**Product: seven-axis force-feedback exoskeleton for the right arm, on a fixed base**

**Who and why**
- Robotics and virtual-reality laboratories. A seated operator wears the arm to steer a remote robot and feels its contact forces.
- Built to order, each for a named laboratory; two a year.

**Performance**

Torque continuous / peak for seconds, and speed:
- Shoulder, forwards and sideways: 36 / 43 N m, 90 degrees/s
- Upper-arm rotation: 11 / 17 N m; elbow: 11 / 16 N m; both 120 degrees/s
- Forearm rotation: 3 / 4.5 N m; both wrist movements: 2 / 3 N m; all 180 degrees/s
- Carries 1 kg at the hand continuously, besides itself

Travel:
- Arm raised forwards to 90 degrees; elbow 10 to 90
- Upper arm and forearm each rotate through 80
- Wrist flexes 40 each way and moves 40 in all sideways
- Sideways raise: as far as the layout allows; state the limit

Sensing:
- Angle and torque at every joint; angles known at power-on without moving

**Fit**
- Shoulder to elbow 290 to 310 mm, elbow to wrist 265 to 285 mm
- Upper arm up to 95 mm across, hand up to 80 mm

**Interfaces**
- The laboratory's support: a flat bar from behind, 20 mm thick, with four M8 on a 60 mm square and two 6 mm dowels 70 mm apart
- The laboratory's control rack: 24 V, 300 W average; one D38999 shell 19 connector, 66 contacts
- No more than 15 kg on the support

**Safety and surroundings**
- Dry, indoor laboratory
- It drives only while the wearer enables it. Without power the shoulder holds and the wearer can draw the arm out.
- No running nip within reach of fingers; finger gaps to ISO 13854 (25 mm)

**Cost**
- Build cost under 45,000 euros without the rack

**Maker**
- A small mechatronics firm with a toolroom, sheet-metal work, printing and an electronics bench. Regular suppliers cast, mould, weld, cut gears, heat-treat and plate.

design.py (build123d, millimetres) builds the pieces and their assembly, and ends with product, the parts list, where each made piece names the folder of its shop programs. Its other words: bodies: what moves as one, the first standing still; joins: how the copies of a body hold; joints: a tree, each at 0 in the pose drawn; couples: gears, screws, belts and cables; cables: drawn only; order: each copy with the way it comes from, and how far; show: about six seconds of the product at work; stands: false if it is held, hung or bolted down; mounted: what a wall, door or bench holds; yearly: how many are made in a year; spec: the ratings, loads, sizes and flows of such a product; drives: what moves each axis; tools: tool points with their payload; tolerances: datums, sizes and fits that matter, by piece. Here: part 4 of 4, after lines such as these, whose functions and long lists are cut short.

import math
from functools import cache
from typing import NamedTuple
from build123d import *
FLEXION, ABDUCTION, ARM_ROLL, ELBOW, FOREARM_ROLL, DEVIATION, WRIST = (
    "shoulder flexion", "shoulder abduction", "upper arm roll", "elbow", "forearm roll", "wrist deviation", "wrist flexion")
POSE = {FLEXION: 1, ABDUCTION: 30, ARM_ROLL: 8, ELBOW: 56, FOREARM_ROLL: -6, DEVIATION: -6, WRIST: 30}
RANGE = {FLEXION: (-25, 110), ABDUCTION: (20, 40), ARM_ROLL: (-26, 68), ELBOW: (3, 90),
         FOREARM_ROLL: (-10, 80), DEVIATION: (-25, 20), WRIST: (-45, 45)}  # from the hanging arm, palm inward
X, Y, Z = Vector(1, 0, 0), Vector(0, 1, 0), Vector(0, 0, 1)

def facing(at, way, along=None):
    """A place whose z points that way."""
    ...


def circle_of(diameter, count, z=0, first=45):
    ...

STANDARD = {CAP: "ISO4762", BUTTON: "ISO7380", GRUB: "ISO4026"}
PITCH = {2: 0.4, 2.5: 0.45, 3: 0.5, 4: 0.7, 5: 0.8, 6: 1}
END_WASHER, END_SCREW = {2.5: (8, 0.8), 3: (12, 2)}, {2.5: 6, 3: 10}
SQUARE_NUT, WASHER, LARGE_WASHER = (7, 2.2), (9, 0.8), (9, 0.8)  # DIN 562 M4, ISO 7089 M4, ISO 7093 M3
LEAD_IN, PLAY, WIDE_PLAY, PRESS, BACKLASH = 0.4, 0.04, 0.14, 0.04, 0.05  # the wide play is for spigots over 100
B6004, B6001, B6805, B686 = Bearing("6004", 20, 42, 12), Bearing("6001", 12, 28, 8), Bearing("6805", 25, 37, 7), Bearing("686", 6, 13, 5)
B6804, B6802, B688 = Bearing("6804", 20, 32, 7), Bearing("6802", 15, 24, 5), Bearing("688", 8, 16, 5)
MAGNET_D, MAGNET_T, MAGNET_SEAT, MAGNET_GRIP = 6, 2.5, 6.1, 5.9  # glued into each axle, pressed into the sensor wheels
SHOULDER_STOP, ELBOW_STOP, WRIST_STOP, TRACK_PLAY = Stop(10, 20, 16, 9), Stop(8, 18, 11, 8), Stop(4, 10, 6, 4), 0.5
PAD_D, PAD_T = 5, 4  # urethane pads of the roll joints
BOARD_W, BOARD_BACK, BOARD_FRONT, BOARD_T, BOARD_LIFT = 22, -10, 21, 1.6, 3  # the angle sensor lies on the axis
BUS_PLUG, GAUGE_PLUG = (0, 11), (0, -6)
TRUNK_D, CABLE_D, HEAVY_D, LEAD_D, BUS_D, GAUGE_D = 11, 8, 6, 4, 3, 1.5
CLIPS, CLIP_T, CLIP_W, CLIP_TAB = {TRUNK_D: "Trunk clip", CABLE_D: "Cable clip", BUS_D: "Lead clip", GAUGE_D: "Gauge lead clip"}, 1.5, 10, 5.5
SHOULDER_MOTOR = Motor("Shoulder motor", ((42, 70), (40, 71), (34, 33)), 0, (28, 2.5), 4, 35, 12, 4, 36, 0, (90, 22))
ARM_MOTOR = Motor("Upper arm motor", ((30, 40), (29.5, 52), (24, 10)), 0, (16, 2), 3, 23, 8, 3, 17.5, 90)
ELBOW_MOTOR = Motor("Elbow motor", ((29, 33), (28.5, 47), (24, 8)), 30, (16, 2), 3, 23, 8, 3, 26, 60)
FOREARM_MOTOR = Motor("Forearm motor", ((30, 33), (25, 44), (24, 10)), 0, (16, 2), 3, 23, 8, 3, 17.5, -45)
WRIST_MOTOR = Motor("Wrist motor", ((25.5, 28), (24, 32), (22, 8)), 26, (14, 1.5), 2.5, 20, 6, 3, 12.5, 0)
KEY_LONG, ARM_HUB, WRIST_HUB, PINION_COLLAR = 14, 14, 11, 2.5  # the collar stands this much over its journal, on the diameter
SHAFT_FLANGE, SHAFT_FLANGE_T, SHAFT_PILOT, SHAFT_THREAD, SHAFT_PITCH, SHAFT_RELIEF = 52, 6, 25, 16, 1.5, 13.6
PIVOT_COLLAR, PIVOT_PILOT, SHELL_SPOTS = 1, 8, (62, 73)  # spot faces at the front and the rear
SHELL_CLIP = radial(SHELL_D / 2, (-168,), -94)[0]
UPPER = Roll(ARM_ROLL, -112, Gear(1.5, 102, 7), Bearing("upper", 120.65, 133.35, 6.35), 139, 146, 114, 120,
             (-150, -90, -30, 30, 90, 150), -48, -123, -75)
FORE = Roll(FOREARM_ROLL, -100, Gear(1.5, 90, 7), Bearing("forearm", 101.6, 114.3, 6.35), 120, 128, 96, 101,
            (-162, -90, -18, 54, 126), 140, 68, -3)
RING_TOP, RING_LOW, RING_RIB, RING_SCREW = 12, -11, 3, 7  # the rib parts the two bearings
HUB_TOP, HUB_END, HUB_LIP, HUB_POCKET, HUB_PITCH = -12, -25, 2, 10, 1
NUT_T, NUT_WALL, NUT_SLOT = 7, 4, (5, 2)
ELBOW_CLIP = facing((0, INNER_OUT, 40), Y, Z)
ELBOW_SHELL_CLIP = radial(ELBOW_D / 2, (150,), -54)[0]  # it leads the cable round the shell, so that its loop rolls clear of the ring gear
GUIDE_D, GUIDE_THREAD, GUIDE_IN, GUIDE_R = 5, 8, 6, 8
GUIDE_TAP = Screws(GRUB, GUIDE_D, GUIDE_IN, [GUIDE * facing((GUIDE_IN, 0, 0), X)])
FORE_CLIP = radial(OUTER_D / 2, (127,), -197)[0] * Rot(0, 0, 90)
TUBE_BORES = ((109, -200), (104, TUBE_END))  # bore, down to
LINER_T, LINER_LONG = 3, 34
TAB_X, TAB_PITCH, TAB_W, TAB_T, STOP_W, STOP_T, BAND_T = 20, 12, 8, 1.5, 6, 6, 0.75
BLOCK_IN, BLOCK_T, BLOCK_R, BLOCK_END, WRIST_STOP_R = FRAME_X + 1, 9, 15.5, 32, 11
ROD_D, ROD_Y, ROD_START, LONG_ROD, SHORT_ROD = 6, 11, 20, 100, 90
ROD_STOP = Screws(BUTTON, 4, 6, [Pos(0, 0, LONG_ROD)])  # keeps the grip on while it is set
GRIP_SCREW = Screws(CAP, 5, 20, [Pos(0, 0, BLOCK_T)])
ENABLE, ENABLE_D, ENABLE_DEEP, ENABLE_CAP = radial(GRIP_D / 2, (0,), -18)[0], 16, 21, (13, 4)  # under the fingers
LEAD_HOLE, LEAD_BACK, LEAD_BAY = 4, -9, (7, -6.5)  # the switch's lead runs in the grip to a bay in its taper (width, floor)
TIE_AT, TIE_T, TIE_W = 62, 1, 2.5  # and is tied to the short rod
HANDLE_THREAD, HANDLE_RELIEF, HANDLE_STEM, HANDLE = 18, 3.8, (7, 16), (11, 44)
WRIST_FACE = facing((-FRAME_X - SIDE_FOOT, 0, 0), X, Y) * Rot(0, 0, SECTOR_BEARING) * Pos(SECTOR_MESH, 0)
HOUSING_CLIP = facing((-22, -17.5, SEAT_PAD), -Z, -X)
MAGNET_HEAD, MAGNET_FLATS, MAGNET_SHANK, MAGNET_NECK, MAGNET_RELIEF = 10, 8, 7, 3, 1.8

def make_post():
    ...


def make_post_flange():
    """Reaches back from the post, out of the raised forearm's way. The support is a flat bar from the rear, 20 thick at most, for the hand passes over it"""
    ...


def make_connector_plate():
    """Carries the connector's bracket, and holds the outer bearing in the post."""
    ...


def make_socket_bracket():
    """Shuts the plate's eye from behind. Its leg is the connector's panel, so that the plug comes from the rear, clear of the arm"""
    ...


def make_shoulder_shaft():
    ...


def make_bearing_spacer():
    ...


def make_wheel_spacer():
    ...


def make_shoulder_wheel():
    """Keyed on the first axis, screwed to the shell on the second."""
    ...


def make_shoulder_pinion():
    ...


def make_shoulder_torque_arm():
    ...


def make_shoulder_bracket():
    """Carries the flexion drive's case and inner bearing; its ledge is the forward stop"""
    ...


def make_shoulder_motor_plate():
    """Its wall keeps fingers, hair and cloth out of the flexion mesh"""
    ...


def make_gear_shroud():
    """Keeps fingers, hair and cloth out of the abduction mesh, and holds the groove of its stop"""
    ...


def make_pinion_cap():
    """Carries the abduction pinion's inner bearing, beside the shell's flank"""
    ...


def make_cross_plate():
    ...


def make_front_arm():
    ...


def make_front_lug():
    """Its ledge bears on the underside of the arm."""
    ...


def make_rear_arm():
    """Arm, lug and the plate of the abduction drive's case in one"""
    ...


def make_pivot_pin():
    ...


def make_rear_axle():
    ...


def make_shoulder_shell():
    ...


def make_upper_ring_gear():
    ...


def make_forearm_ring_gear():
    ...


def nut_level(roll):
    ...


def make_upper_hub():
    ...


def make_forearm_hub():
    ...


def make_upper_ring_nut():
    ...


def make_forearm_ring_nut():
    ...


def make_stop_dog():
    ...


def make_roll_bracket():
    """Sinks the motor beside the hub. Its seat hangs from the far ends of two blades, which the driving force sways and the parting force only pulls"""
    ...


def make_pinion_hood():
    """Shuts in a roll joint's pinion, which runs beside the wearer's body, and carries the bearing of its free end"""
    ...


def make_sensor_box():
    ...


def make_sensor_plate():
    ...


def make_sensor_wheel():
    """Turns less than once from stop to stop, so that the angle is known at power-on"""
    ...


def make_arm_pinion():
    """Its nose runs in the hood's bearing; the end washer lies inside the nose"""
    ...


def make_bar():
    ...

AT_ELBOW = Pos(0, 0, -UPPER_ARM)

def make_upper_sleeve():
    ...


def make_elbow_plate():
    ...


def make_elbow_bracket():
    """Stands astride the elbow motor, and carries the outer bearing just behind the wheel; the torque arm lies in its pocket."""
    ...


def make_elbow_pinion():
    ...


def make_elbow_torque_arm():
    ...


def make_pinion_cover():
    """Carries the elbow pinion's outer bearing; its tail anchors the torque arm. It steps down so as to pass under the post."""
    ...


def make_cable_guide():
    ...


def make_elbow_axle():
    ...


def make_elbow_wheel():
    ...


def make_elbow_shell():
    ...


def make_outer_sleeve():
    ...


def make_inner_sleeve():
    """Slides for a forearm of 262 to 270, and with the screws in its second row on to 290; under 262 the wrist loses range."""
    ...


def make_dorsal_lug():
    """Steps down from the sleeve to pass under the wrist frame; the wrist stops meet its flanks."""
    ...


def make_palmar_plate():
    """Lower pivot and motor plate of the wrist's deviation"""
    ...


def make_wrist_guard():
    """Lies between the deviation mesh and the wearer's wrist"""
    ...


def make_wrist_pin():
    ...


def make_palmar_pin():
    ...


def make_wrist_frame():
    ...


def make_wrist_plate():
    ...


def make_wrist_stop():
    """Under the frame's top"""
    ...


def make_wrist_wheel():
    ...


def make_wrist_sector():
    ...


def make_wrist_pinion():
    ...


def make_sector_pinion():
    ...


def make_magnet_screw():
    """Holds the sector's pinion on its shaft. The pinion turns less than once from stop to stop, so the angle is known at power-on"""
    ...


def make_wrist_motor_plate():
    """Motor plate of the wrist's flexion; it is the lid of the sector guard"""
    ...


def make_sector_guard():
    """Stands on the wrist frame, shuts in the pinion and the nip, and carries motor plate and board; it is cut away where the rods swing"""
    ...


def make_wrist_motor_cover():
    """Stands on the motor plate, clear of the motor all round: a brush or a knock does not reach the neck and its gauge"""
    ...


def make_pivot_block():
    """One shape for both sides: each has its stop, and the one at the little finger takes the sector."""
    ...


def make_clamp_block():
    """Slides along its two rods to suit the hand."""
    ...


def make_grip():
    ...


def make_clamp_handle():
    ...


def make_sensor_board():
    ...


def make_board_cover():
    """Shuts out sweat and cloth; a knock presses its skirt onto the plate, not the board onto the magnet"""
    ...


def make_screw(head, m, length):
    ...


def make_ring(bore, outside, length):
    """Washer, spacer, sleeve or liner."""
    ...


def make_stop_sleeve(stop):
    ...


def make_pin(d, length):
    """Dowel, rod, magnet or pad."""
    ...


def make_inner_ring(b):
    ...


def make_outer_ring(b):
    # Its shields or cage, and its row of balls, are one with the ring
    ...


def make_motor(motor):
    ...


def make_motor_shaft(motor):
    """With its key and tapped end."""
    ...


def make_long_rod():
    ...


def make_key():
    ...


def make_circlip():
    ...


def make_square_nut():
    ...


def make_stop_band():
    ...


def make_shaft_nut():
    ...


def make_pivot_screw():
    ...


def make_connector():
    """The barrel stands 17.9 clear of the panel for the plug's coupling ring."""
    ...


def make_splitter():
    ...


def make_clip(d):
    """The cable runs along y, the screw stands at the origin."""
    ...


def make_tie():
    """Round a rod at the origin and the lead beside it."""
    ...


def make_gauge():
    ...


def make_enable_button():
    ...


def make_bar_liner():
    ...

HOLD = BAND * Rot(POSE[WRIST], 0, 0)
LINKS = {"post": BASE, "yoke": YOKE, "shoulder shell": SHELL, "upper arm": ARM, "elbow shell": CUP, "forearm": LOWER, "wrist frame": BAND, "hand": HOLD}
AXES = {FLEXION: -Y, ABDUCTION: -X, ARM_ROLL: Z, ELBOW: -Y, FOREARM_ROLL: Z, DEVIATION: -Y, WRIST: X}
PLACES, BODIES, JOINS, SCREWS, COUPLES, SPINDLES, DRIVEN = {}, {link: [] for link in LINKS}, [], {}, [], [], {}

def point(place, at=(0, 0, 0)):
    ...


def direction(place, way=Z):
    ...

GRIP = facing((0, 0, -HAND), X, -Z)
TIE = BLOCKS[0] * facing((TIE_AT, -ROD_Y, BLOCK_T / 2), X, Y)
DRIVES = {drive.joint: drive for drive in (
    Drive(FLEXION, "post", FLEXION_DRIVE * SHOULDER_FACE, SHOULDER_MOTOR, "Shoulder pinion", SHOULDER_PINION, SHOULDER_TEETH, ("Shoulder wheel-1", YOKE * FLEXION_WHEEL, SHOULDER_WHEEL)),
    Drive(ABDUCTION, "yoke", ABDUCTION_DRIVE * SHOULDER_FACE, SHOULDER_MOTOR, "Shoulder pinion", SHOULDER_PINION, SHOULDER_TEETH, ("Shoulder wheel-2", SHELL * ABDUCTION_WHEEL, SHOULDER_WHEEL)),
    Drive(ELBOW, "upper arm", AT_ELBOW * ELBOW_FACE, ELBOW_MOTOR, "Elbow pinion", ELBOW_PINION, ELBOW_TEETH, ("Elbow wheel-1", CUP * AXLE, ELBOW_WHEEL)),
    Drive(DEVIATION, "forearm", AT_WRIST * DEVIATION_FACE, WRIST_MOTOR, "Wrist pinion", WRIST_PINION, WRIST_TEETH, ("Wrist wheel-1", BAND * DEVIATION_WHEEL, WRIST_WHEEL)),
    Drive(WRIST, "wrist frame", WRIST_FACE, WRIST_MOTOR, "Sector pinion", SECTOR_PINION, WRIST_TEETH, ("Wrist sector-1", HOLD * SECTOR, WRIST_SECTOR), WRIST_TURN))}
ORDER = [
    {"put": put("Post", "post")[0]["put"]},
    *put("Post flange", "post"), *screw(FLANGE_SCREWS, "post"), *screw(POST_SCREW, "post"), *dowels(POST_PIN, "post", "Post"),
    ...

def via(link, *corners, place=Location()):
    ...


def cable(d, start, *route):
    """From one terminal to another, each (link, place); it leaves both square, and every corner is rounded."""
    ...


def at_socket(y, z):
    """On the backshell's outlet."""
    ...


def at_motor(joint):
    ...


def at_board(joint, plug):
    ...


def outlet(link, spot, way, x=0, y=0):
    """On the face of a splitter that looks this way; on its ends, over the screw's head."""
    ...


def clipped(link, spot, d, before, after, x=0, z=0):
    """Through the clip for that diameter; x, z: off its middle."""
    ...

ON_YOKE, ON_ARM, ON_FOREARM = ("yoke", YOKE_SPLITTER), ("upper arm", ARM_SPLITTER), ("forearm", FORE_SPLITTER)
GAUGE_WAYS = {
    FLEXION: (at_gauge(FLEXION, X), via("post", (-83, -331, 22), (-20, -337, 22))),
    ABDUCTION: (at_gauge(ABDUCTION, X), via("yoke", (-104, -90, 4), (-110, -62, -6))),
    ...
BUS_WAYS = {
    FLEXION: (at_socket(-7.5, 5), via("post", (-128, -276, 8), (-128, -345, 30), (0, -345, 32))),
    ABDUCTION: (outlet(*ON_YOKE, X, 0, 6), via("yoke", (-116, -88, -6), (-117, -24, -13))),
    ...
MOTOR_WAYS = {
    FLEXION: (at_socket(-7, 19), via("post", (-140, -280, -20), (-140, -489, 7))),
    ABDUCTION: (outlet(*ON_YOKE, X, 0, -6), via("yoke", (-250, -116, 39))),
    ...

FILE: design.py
CABLES = [
    cable(TRUNK_D, at_socket(3, 8), via("post", (-250, -261, -30)), via("yoke", (-250, -223, 60)), outlet(*ON_YOKE, -X)),
    cable(TRUNK_D, outlet(*ON_YOKE, Z), via("yoke", (-200, -170, 37), (-190, -175, -65)), clipped("shoulder shell", SHELL_CLIP, TRUNK_D, -50, 46),
          via("shoulder shell", (-148, 72, -98), (-198, 50, -150)), via("upper arm", (-145, 0, -205)), outlet(*ON_ARM, Z)),
    cable(CABLE_D, outlet(*ON_ARM, Y, 6), via("upper arm", (-78, 74, 52), place=AT_ELBOW), clipped("upper arm", AT_ELBOW * ELBOW_CLIP, CABLE_D, -28, 38),
          via("upper arm", (66, 98, 10), place=AT_ELBOW), via("elbow shell", (0, 102, -72)), clipped("elbow shell", ELBOW_SHELL_CLIP, CABLE_D, 38, -40),
          via("elbow shell", (-120, -22, -74)), via("forearm", (-112, 16, -134)), outlet(*ON_FOREARM, -Y)),
    *(cable(HEAVY_D if DRIVES[joint].motor is SHOULDER_MOTOR else LEAD_D, *MOTOR_WAYS[joint], at_motor(joint)) for joint in AXES),
    *(cable(BUS_D, *BUS_WAYS[joint], at_board(joint, BUS_PLUG)) for joint in AXES),
    *(cable(GAUGE_D, *GAUGE_WAYS[joint], at_board(joint, GAUGE_PLUG)) for joint in AXES),
    cable(BUS_D, ("hand", GRIP * facing((LEAD_BACK, 0, ENABLE.position.Z - 3.9), -Z)),
          via("hand", (-45, 0, -95), (-57.5, 3, -80)), via("hand", *(((ROD_D + BUS_D) / 2, 0, z) for z in (7, -11)), place=TIE), via("hand", (-104, -2, -50)),
          via("wrist frame", (-104, 20, -72)), clipped("wrist frame", WRIST_FACE * HOUSING_CLIP, BUS_D, -46, 20), via("wrist frame", (-108, 26, 34), (-96, 36, 68)),
          via("forearm", (-58, 52, -216)), clipped("forearm", FORE_CLIP, TRUNK_D, 17, -10, -3.9, -0.5), outlet(*ON_FOREARM, -X, 0, -7)),
]


def copies(name, piece=None):
    piece = piece or make_screw(*SCREWS[name])
    return [place * piece for place in PLACES[name]]


if __name__ == "__main__":
    assembly = Compound(children=[
        *copies("Post", make_post()),  # Post
        *copies("Post flange", make_post_flange()),  # Post flange
        *copies("Bearing spacer", make_bearing_spacer()),  # Bearing spacer
        *copies("Connector plate", make_connector_plate()),  # Connector plate
        *copies("Cross plate", make_cross_plate()),  # Cross plate
        *copies("Shoulder shaft", make_shoulder_shaft()),  # Shoulder shaft
        *copies("Wheel spacer", make_wheel_spacer()),  # Wheel spacer
        *copies("Key", make_key()),  # Key
        *copies("Shoulder wheel", make_shoulder_wheel()),  # Shoulder wheel
        *copies("Shoulder bracket", make_shoulder_bracket()),  # Shoulder bracket
        *copies("Socket bracket", make_socket_bracket()),  # Socket bracket
        *copies("Connector", make_connector()),  # Connector
        *copies("Shoulder motor plate", make_shoulder_motor_plate()),  # Shoulder motor plate
        *copies("Shoulder pinion", make_shoulder_pinion()),  # Shoulder pinion
        *copies("Shoulder torque arm", make_shoulder_torque_arm()),  # Shoulder torque arm
        *copies("Gear shroud", make_gear_shroud()),  # Gear shroud
        *copies("Pinion cap", make_pinion_cap()),  # Pinion cap
        *copies("Sensor board", make_sensor_board()),  # Sensor board
        *copies("Board cover", make_board_cover()),  # Board cover
        *copies("Rear arm", make_rear_arm()),  # Rear arm
        *copies("Shoulder shell", make_shoulder_shell()),  # Shoulder shell
        *copies("Pivot pin", make_pivot_pin()),  # Pivot pin
        *copies("Rear axle", make_rear_axle()),  # Rear axle
        *copies("Front lug", make_front_lug()),  # Front lug
        *copies("Front arm", make_front_arm()),  # Front arm
        *copies("Circlip", make_circlip()),  # Circlip
        *copies("Upper hub", make_upper_hub()),  # Upper hub
        *copies("Upper ring gear", make_upper_ring_gear()),  # Upper ring gear
        *copies("Upper ring nut", make_upper_ring_nut()),  # Upper ring nut
        *copies("Roll bracket", make_roll_bracket()),  # Roll bracket
        *copies("Arm pinion", make_arm_pinion()),  # Arm pinion
        *copies("Pinion hood", make_pinion_hood()),  # Pinion hood
        *copies("Sensor plate", make_sensor_plate()),  # Sensor plate
        *copies("Sensor wheel", make_sensor_wheel()),  # Sensor wheel
        *copies("Sensor box", make_sensor_box()),  # Sensor box
        *copies("Stop dog", make_stop_dog()),  # Stop dog
        *copies("Bar", make_bar()),  # Bar
        *copies("Bar liner", make_bar_liner()),  # Bar liner
        *copies("Upper sleeve", make_upper_sleeve()),  # Upper sleeve
        *copies("Elbow plate", make_elbow_plate()),  # Elbow plate
        *copies("Elbow shell", make_elbow_shell()),  # Elbow shell
        *copies("Elbow axle", make_elbow_axle()),  # Elbow axle
        *copies("Elbow bracket", make_elbow_bracket()),  # Elbow bracket
        *copies("Cable guide", make_cable_guide()),  # Cable guide
        *copies("Elbow wheel", make_elbow_wheel()),  # Elbow wheel
        *copies("Elbow pinion", make_elbow_pinion()),  # Elbow pinion
        *copies("Elbow torque arm", make_elbow_torque_arm()),  # Elbow torque arm
        *copies("Pinion cover", make_pinion_cover()),  # Pinion cover
        *copies("Forearm hub", make_forearm_hub()),  # Forearm hub
        *copies("Forearm ring gear", make_forearm_ring_gear()),  # Forearm ring gear
        *copies("Forearm ring nut", make_forearm_ring_nut()),  # Forearm ring nut
        *copies("Outer sleeve", make_outer_sleeve()),  # Outer sleeve
        *copies("Inner sleeve", make_inner_sleeve()),  # Inner sleeve
        *copies("Dorsal lug", make_dorsal_lug()),  # Dorsal lug
        *copies("Wrist frame", make_wrist_frame()),  # Wrist frame
        *copies("Wrist stop", make_wrist_stop()),  # Wrist stop
        *copies("Wrist plate", make_wrist_plate()),  # Wrist plate
        *copies("Stop band", make_stop_band()),  # Stop band
        *copies("Wrist wheel", make_wrist_wheel()),  # Wrist wheel
        *copies("Palmar plate", make_palmar_plate()),  # Palmar plate
        *copies("Wrist pinion", make_wrist_pinion()),  # Wrist pinion
        *copies("Palmar pin", make_palmar_pin()),  # Palmar pin
        *copies("Wrist guard", make_wrist_guard()),  # Wrist guard
        *copies("Wrist pin", make_wrist_pin()),  # Wrist pin
        *copies("Pivot block", make_pivot_block()),  # Pivot block
        *copies("Clamp block", make_clamp_block()),  # Clamp block
        *copies("Grip", make_grip()),  # Grip
        *copies("Enable button", make_enable_button()),  # Enable button
        *copies("Clamp handle", make_clamp_handle()),  # Clamp handle
        *copies("Wrist motor plate", make_wrist_motor_plate()),  # Wrist motor plate
        *copies("Wrist sector", make_wrist_sector()),  # Wrist sector
        *copies("Sector pinion", make_sector_pinion()),  # Sector pinion
        *copies("Magnet screw", make_magnet_screw()),  # Magnet screw
        *copies("Sector guard", make_sector_guard()),  # Sector guard
        *copies("Wrist motor cover", make_wrist_motor_cover()),  # Wrist motor cover
        *copies("Dowel 8x18", make_pin(8, 18)),  # Dowel 8x18
        *copies("Dowel 3x8", make_pin(3, 8)),  # Dowel 3x8
        *copies("Dowel 3x12", make_pin(3, 12)),  # Dowel 3x12
        *copies("Dowel 6x16", make_pin(6, 16)),  # Dowel 6x16
        *copies("Dowel 10x20", make_pin(10, 20)),  # Dowel 10x20
        *copies("Stop sleeve 10", make_stop_sleeve(SHOULDER_STOP)),  # Stop sleeve 10
        *copies("Stop sleeve 8", make_stop_sleeve(ELBOW_STOP)),  # Stop sleeve 8
        *copies("Stop sleeve 4", make_stop_sleeve(WRIST_STOP)),  # Stop sleeve 4
        *copies("Bearing 6004 outer ring", make_outer_ring(B6004)),  # Bearing 6004 outer ring
        *copies("Bearing 6004 inner ring", make_inner_ring(B6004)),  # Bearing 6004 inner ring
        *copies("Magnet", make_pin(MAGNET_D, MAGNET_T)),  # Magnet
        *copies("Shaft washer", make_ring(17, 30, 3)),  # Shaft washer
        *copies("Shaft nut, thread lock", make_shaft_nut()),  # Shaft nut, thread lock
        *copies("Strain gauge", make_gauge()),  # Strain gauge
        *copies("Shoulder motor", make_motor(SHOULDER_MOTOR)),  # Shoulder motor
        *copies("Shoulder motor shaft", make_motor_shaft(SHOULDER_MOTOR)),  # Shoulder motor shaft
        *copies("Board spacer", make_ring(2.2, 4, BOARD_LIFT)),  # Board spacer
        *copies("Bearing 6001 outer ring", make_outer_ring(B6001)),  # Bearing 6001 outer ring
        *copies("Bearing 6001 inner ring", make_inner_ring(B6001)),  # Bearing 6001 inner ring
        *copies("Harness splitter", make_splitter()),  # Harness splitter
        *copies("Upper bearing outer ring", make_outer_ring(UPPER.bearing)),  # Upper bearing outer ring
        *copies("Upper bearing inner ring", make_inner_ring(UPPER.bearing)),  # Upper bearing inner ring
        *copies("Stop pad", make_pin(PAD_D, PAD_T)),  # Stop pad
        *copies("Upper arm motor", make_motor(ARM_MOTOR)),  # Upper arm motor
        *copies("Upper arm motor shaft", make_motor_shaft(ARM_MOTOR)),  # Upper arm motor shaft
        *copies("End washer M3", make_ring(3.2, *END_WASHER[3])),  # End washer M3
        *copies("End washer M2.5", make_ring(2.7, *END_WASHER[2.5])),  # End washer M2.5
        *copies("Bearing 6805 outer ring", make_outer_ring(B6805)),  # Bearing 6805 outer ring
        *copies("Bearing 6805 inner ring", make_inner_ring(B6805)),  # Bearing 6805 inner ring
        *copies("Elbow motor", make_motor(ELBOW_MOTOR)),  # Elbow motor
        *copies("Elbow motor shaft", make_motor_shaft(ELBOW_MOTOR)),  # Elbow motor shaft
        *copies("Forearm bearing outer ring", make_outer_ring(FORE.bearing)),  # Forearm bearing outer ring
        *copies("Forearm bearing inner ring", make_inner_ring(FORE.bearing)),  # Forearm bearing inner ring
        *copies("Forearm motor", make_motor(FOREARM_MOTOR)),  # Forearm motor
        *copies("Forearm motor shaft", make_motor_shaft(FOREARM_MOTOR)),  # Forearm motor shaft
        *copies("Sleeve liner", make_ring(TUBE_BORES[0][0] - 2 * LINER_T, TUBE_BORES[0][0], LINER_LONG)),  # Sleeve liner
        *copies("Washer", make_ring(4.3, *WASHER)),  # Washer
        *copies("Large washer", make_ring(3.2, *LARGE_WASHER)),  # Large washer
        *copies("Square nut", make_square_nut()),  # Square nut
        *copies("Bearing 686 outer ring", make_outer_ring(B686)),  # Bearing 686 outer ring
        *copies("Bearing 686 inner ring", make_inner_ring(B686)),  # Bearing 686 inner ring
        *copies("Bearing 688 outer ring", make_outer_ring(B688)),  # Bearing 688 outer ring
        *copies("Bearing 688 inner ring", make_inner_ring(B688)),  # Bearing 688 inner ring
        *copies("Bearing 6802 outer ring", make_outer_ring(B6802)),  # Bearing 6802 outer ring
        *copies("Bearing 6802 inner ring", make_inner_ring(B6802)),  # Bearing 6802 inner ring
        *copies("Bearing 6804 outer ring", make_outer_ring(B6804)),  # Bearing 6804 outer ring
        *copies("Bearing 6804 inner ring", make_inner_ring(B6804)),  # Bearing 6804 inner ring
        *copies("Dowel 4x10", make_pin(4, 10)),  # Dowel 4x10
        *copies("Pivot screw, thread lock", make_pivot_screw()),  # Pivot screw, thread lock
        *copies("Wrist motor", make_motor(WRIST_MOTOR)),  # Wrist motor
        *copies("Wrist motor shaft", make_motor_shaft(WRIST_MOTOR)),  # Wrist motor shaft
        *copies("Short rod", make_pin(ROD_D, SHORT_ROD)),  # Short rod
        *copies("Long rod", make_long_rod()),  # Long rod
        *copies("Cable tie", make_tie()),  # Cable tie
        *copies("Trunk clip", make_clip(TRUNK_D)),  # Trunk clip
        *copies("Cable clip", make_clip(CABLE_D)),  # Cable clip
        *copies("Lead clip", make_clip(BUS_D)),  # Lead clip
        *copies("Gauge lead clip", make_clip(GAUGE_D)),  # Gauge lead clip
        *copies("Button screw M2.5x6, thread lock"),  # Button screw M2.5x6, thread lock
        *copies("Button screw M3x3"),  # Button screw M3x3
        *copies("Button screw M3x4"),  # Button screw M3x4
        *copies("Button screw M3x5"),  # Button screw M3x5
        *copies("Button screw M3x6, thread lock"),  # Button screw M3x6, thread lock
        *copies("Button screw M3x8, thread lock"),  # Button screw M3x8, thread lock
        *copies("Button screw M3x10, thread lock"),  # Button screw M3x10, thread lock
        *copies("Button screw M3x12"),  # Button screw M3x12
        *copies("Button screw M3x16"),  # Button screw M3x16
        *copies("Button screw M4x6, thread lock"),  # Button screw M4x6, thread lock
        *copies("Button screw M4x8"),  # Button screw M4x8
        *copies("Button screw M4x16"),  # Button screw M4x16
        *copies("Button screw M6x20, thread lock"),  # Button screw M6x20, thread lock
        *copies("Cap screw M2x8"),  # Cap screw M2x8
        *copies("Cap screw M2x12"),  # Cap screw M2x12
        *copies("Cap screw M2.5x10, thread lock"),  # Cap screw M2.5x10, thread lock
        *copies("Cap screw M3x6, thread lock"),  # Cap screw M3x6, thread lock
        *copies("Cap screw M3x8, thread lock"),  # Cap screw M3x8, thread lock
        *copies("Cap screw M3x10"),  # Cap screw M3x10
        *copies("Cap screw M3x12"),  # Cap screw M3x12
        *copies("Cap screw M3x25"),  # Cap screw M3x25
        *copies("Cap screw M4x8"),  # Cap screw M4x8
        *copies("Cap screw M4x10, thread lock"),  # Cap screw M4x10, thread lock
        *copies("Cap screw M4x16, thread lock"),  # Cap screw M4x16, thread lock
        *copies("Cap screw M4x35, thread lock"),  # Cap screw M4x35, thread lock
        *copies("Cap screw M4x50"),  # Cap screw M4x50
        *copies("Cap screw M4x60, thread lock"),  # Cap screw M4x60, thread lock
        *copies("Cap screw M5x16"),  # Cap screw M5x16
        *copies("Cap screw M5x20, thread lock"),  # Cap screw M5x20, thread lock
        *copies("Cap screw M6x20"),  # Cap screw M6x20
        *copies("Set screw M3x5"),  # Set screw M3x5
        *copies("Set screw M5x30"),  # Set screw M5x30
    ])

ALUMINIUM, STAINLESS, GEAR_STEEL, TOUGH_STEEL = "aluminium 6061-T6", "stainless steel 303", "case-hardening steel 16MnCr5", "alloy steel 42CrMo4"
BRIGHT, BLACK, BLACKENED = "anodised aluminium", "black anodised", "blackened steel"
MADE = {
    (ALUMINIUM, BRIGHT): ["Post", "Post flange", "Connector plate", "Cross plate", "Front arm", "Front lug", "Rear arm", "Shoulder shell", "Upper ring nut",
                          "Forearm ring nut", "Stop dog", "Sensor box", "Upper sleeve", "Elbow plate", "Elbow bracket", "Elbow shell", "Outer sleeve",
                          "Inner sleeve", "Dorsal lug", "Palmar plate", "Wrist frame", "Wrist stop", "Pivot block", "Clamp block", "Grip"],
    (ALUMINIUM, BLACK): ["Shoulder bracket", "Shoulder motor plate", "Gear shroud", "Pinion cap", "Upper hub", "Forearm hub", "Socket bracket", "Pinion hood",
                         "Sensor plate", "Pinion cover", "Wrist motor plate", "Sector guard"],
    ("aluminium 7075-T6", BRIGHT): ["Elbow axle"],
    ("aluminium 7075-T6", BLACK): ["Shoulder torque arm", "Elbow torque arm", "Roll bracket"],
    ("aluminium 5052-H32", BRIGHT): ["Bar"],
    (STAINLESS, "stainless steel"): ["Shoulder shaft", "Bearing spacer", "Wheel spacer", "Pivot pin", "Rear axle", "Wrist pin", "Palmar pin", "Magnet screw"],
    (TOUGH_STEEL, "nickel"): ["Clamp handle"],
    ("stainless steel 304", "stainless steel"): ["Cable guide", "Wrist plate"],
    (GEAR_STEEL, BLACKENED): ["Shoulder wheel", "Shoulder pinion", "Elbow pinion", "Arm pinion"],
    (GEAR_STEEL, "grey steel"): ["Elbow wheel"],
    (TOUGH_STEEL, BLACKENED): ["Upper ring gear", "Forearm ring gear", "Wrist wheel", "Wrist pinion", "Wrist sector", "Sector pinion"],
    ("acetal (POM)", "black plastic"): ["Sensor wheel"],
    ("PA12", "black plastic"): ["Board cover", "Wrist guard", "Wrist motor cover"],
    ("FR4", "black plastic"): ["Sensor board"]}
GEARMOTORS = {  # name as sold, grams
    SHOULDER_MOTOR: ("DC gear motor 24 V 150 W, planetary gearhead 42 mm 156:1, 15 N m, 44 rpm, encoder 500 lines, power-off brake 0.1 N m with latching hand release", 1000),
    ARM_MOTOR: ("DC gear motor 24 V 40 W, planetary gearhead 30 mm 51:1, 2 N m, 125 rpm, 200 N radial, encoder 500 lines", 340),
    ELBOW_MOTOR: ("DC gear motor 24 V 40 W, right-angle planetary gearhead 30 mm 190:1, 6.5 N m, 36 rpm, encoder 500 lines", 410),
    FOREARM_MOTOR: ("DC gear motor 24 V 20 W, planetary gearhead 30 mm 35:1, 0.6 N m, 200 rpm, 200 N radial, encoder 500 lines", 230),
    WRIST_MOTOR: ("DC gear motor 24 V 15 W, right-angle planetary gearhead 26 mm 100:1, 1.05 N m, 65 rpm, 140 N radial, encoder 500 lines", 200)}
RATINGS = {FLEXION: (36, 43, 90), ABDUCTION: (36, 43, 90), ARM_ROLL: (11, 17, 120), ELBOW: (11, 16, 120),
           FOREARM_ROLL: (3, 4.5, 180), DEVIATION: (2, 3, 180), WRIST: (2, 3, 180)}  # N m rated and peak, degrees a second


def thread(male, d, pitch, start, end):
    return {"male": male, "d": d, "pitch": pitch, "from": start, "to": end}


def tapped(spots, m, depth):
    return [thread(False, m, PITCH[m], point(spot), point(spot, (0, 0, -depth))) for spot in spots]


def bought(name, material, finish, grams, **more):
    return {"bought": name, "material": material, "finish": finish, "grams": grams, **more}


PIECES = {name: {"folder": name.lower().replace(" ", "_"), "material": material, "finish": finish} for (material, finish), names in MADE.items() for name in names}
# The joints rely on the grip of class 12.9 cap screws and class 10.9 button screws.
PIECES |= {name: {"bought": f"{STANDARD[head]} M{m:g}x{length:g}", "finish": "zinc steel"} for name, (head, m, length) in SCREWS.items()}
PIECES |= {name: {"bought": "ISO2338 " + name.split()[1]} for name in PLACES if name.startswith("Dowel")}
PIECES |= {f"Bearing {b.code} {ring} ring": {"bought": f"BEARING {b.code}"} for b in (B6004, B6001, B6805, B6804, B6802, B688, B686) for ring in ("inner", "outer")}
for roll, name in ((UPPER, "Upper"), (FORE, "Forearm")):
    b = roll.bearing
    for ring in ("inner", "outer"):
        PIECES[f"{name} bearing {ring} ring"] = bought(f"thin section bearing {b.bore} x {b.outside} x {b.width}, angular", "bearing steel", "ground steel", round(0.36 * b.bore))
    PIECES[f"{name} hub"]["threads"] = [thread(True, roll.thread, HUB_PITCH, [0, 0, nut_level(roll) + 1.5], [0, 0, RING_TOP])]
    PIECES[f"{name} ring nut"]["threads"] = [thread(False, roll.thread, HUB_PITCH, [0, 0, 0], [0, 0, NUT_T])]
for motor, (name, grams) in GEARMOTORS.items():
    end = tapped([Pos(0, 0, motor.reach)], motor.thread, 3 * motor.thread)
    PIECES[motor.name] = bought(name, "steel", "dark grey paint", grams, threads=tapped(circle_of(motor.circle, 4), motor.thread, 2.5 * motor.thread))
    PIECES[f"{motor.name} shaft"] = bought(name, "steel C45", "steel", round(motor.shaft ** 2 / 4), threads=end)
PIECES["Clamp handle"]["threads"] = [thread(True, GRIP_SCREW.m, PITCH[GRIP_SCREW.m], [0, 0, -2], [0, 0, -HANDLE_THREAD])]
PIECES["Magnet screw"]["threads"] = [thread(True, WRIST_MOTOR.thread, PITCH[WRIST_MOTOR.thread], [0, 0, -MAGNET_NECK], [0, 0, -MAGNET_SHANK])]
PIECES["Grip"]["threads"] = tapped([facing((0, 0, side * BLOCK_IN), side * Z) for side in (-1, 1)], GRIP_SCREW.m, 13)
PIECES["Cable guide"]["threads"] = [thread(True, GUIDE_D, PITCH[GUIDE_D], [0, 0, 0], [GUIDE_THREAD, 0, 0])]
PIECES["Elbow bracket"]["threads"] = tapped(GUIDE_TAP.spots, GUIDE_D, GUIDE_IN + 1.5)
PIECES |= {
    "Magnet": {"bought": f"MAGNET {MAGNET_D}x{MAGNET_T}"},  # magnetised across
    "Shaft washer": {"bought": "ISO7089 M16"},
    "Washer": {"bought": "ISO7089 M4"},
    "Shaft nut, thread lock": {"bought": f"ISO4035 M{SHAFT_THREAD}x{SHAFT_PITCH}"},
    "Key": bought(f"parallel key DIN6885 B 6 x 6 x {KEY_LONG}", "steel C45", "steel", 4),
    "Circlip": bought("shaft circlip DIN 471 12 x 1, groove 11.5 x 1.1", "spring steel", BLACKENED, 0.5),
    "End washer M3": bought("hardened shaft end washer 3.2 x 12 x 2, 45 HRC", "steel C45", BLACKENED, 1.6),
    "Large washer": bought("large washer M3, 9 x 0.8", "steel", "zinc steel", 0.4),
    "Square nut": bought("thin square nut DIN 562 M4", "steel", "zinc steel", 0.6, threads=tapped([Pos(0, 0, SQUARE_NUT[1])], 4, SQUARE_NUT[1])),
    "End washer M2.5": bought("large washer M2.5, 8 x 0.8", "steel", "zinc steel", 0.3),
    "Board spacer": bought(f"nylon spacer 2.2 x 4 x {BOARD_LIFT}", "PA6", "black plastic", 0.03),
    "Long rod": bought(f"ground stainless shaft {ROD_D} x {LONG_ROD}, one end tapped M4", "stainless steel 304", "stainless steel", 22,
                       threads=tapped(ROD_STOP.spots, ROD_STOP.m, ROD_STOP.length + 4 * PITCH[ROD_STOP.m])),
    "Short rod": {"bought": f"ISO2338 {ROD_D}x{SHORT_ROD}", "finish": "stainless steel"},
    "Pivot screw, thread lock": bought("low-head shoulder screw 6 x 5, M5", "steel", BLACKENED, 4,
                                       threads=[thread(True, 5, PITCH[5], [0, 0, -B686.width], [0, 0, -B686.width - 8])]),
    "Stop pad": bought(f"urethane buffer {PAD_D} x {PAD_T}, 90 Shore A", "TPU", "black rubber", 0.1),
    **{f"Stop sleeve {s.pin}": bought(f"urethane tube {s.pin} x {s.sleeve}, {s.long} long, 90 Shore A", "TPU", "black rubber", round((s.sleeve ** 2 - s.pin ** 2) * s.long / 1000, 1))
       for s in (SHOULDER_STOP, ELBOW_STOP, WRIST_STOP)},
    "Stop band": bought(f"urethane tube 14 x 15.5, {STOP_T - 1} long, 90 Shore A", "TPU", "black rubber", 0.2),
    "Strain gauge": bought("foil strain gauge, full bridge 350 ohm, 5 V, under a silicone coat", "polyimide", "#b07a30 plastic", 0.1),
    "Connector": bought("circular connector D38999/20, square flange, keyed, shell 19, insert 19-35, 66 contacts, 5 A, right-angle backshell", "aluminium", "black paint", 85),
    "Harness splitter": bought("break-out of the cable loom, overmoulded, no plugs", "PA6", "black plastic", 18),
    **{name: bought(f"nylon P-clip {d} mm", "PA6", "black plastic", round(0.3 + d / 12, 1)) for d, name in CLIPS.items()},
    "Cable tie": bought(f"nylon cable tie {TIE_W} mm", "PA6", "black plastic", 0.1),
    "Enable button": bought("three-position enabling switch 16 mm, off-on-off, two channels, 24 V, IEC 60947-5-8", "PA6", "black plastic", 8),
    "Bar liner": bought("self-adhesive neoprene foam pad, 2 mm", "foam", "grey foam", 1),
    "Sleeve liner": bought(f"self-adhesive neoprene foam strip, {LINER_T} mm", "foam", "grey foam", 4)}

product = {
    "name": "Seven-axis force-feedback arm exoskeleton on a fixed base",
    "yearly": 2,
    "pieces": PIECES,
    "bodies": BODIES,
    "joins": JOINS,
    "joints": [{"name": joint, "type": "hinge", "on": parent, "moves": child, "at": point(LINKS[child]), "axis": direction(LINKS[child], axis),
                "range": [end - POSE[joint] for end in RANGE[joint]]} for (joint, axis), parent, child in zip(AXES.items(), LINKS, list(LINKS)[1:])] + SPINDLES,
    "couples": COUPLES,
    "drives": [{"joint": joint, "by": DRIVEN[joint], "rated": rated, "peak": peak, "speed": speed, "brake": joint in (FLEXION, ABDUCTION)}
               for joint, (rated, peak, speed) in RATINGS.items()],
    "tools": [{"on": "Grip-1", "at": point(HOLD * GRIP), "payload_kg": 1}],
    "order": ORDER,
    "cables": CABLES,
    "show": [
        {"move": {FLEXION: 55, ABDUCTION: -8, ELBOW: -36, WRIST: -30}, "seconds": 1.5},
        {"move": {FOREARM_ROLL: 80, DEVIATION: 22, WRIST: -65}, "seconds": 1},
        {"move": {FOREARM_ROLL: -2, DEVIATION: -15, WRIST: 10}, "seconds": 1},
        {"move": {FLEXION: -10, ELBOW: 32, ARM_ROLL: 35, FOREARM_ROLL: 30, DEVIATION: 0}, "seconds": 1.5},
        {"move": {ABDUCTION: 9, ARM_ROLL: -30, ELBOW: 5}, "seconds": 1},
        {"move": {joint: 0 for joint in AXES}, "seconds": 1}],
    "tolerances": {name: {"features": [{"at": [(B6001.bore + PRESS) / 2, 0, -PIVOT_PILOT / 2], "size": "h6"}]} for name in ("Pivot pin", "Rear axle")},
    "stands": False,
    "mounted": ["Post flange-1"],
    "spec": {"grams": 12000, "volts": 24, "watts": 300, "mates": [["Post flange-1", "holes 60"]],
             "loads": [{"joint": joint, "newton_metres": peak} for joint, (_, peak, _) in RATINGS.items()]},
}
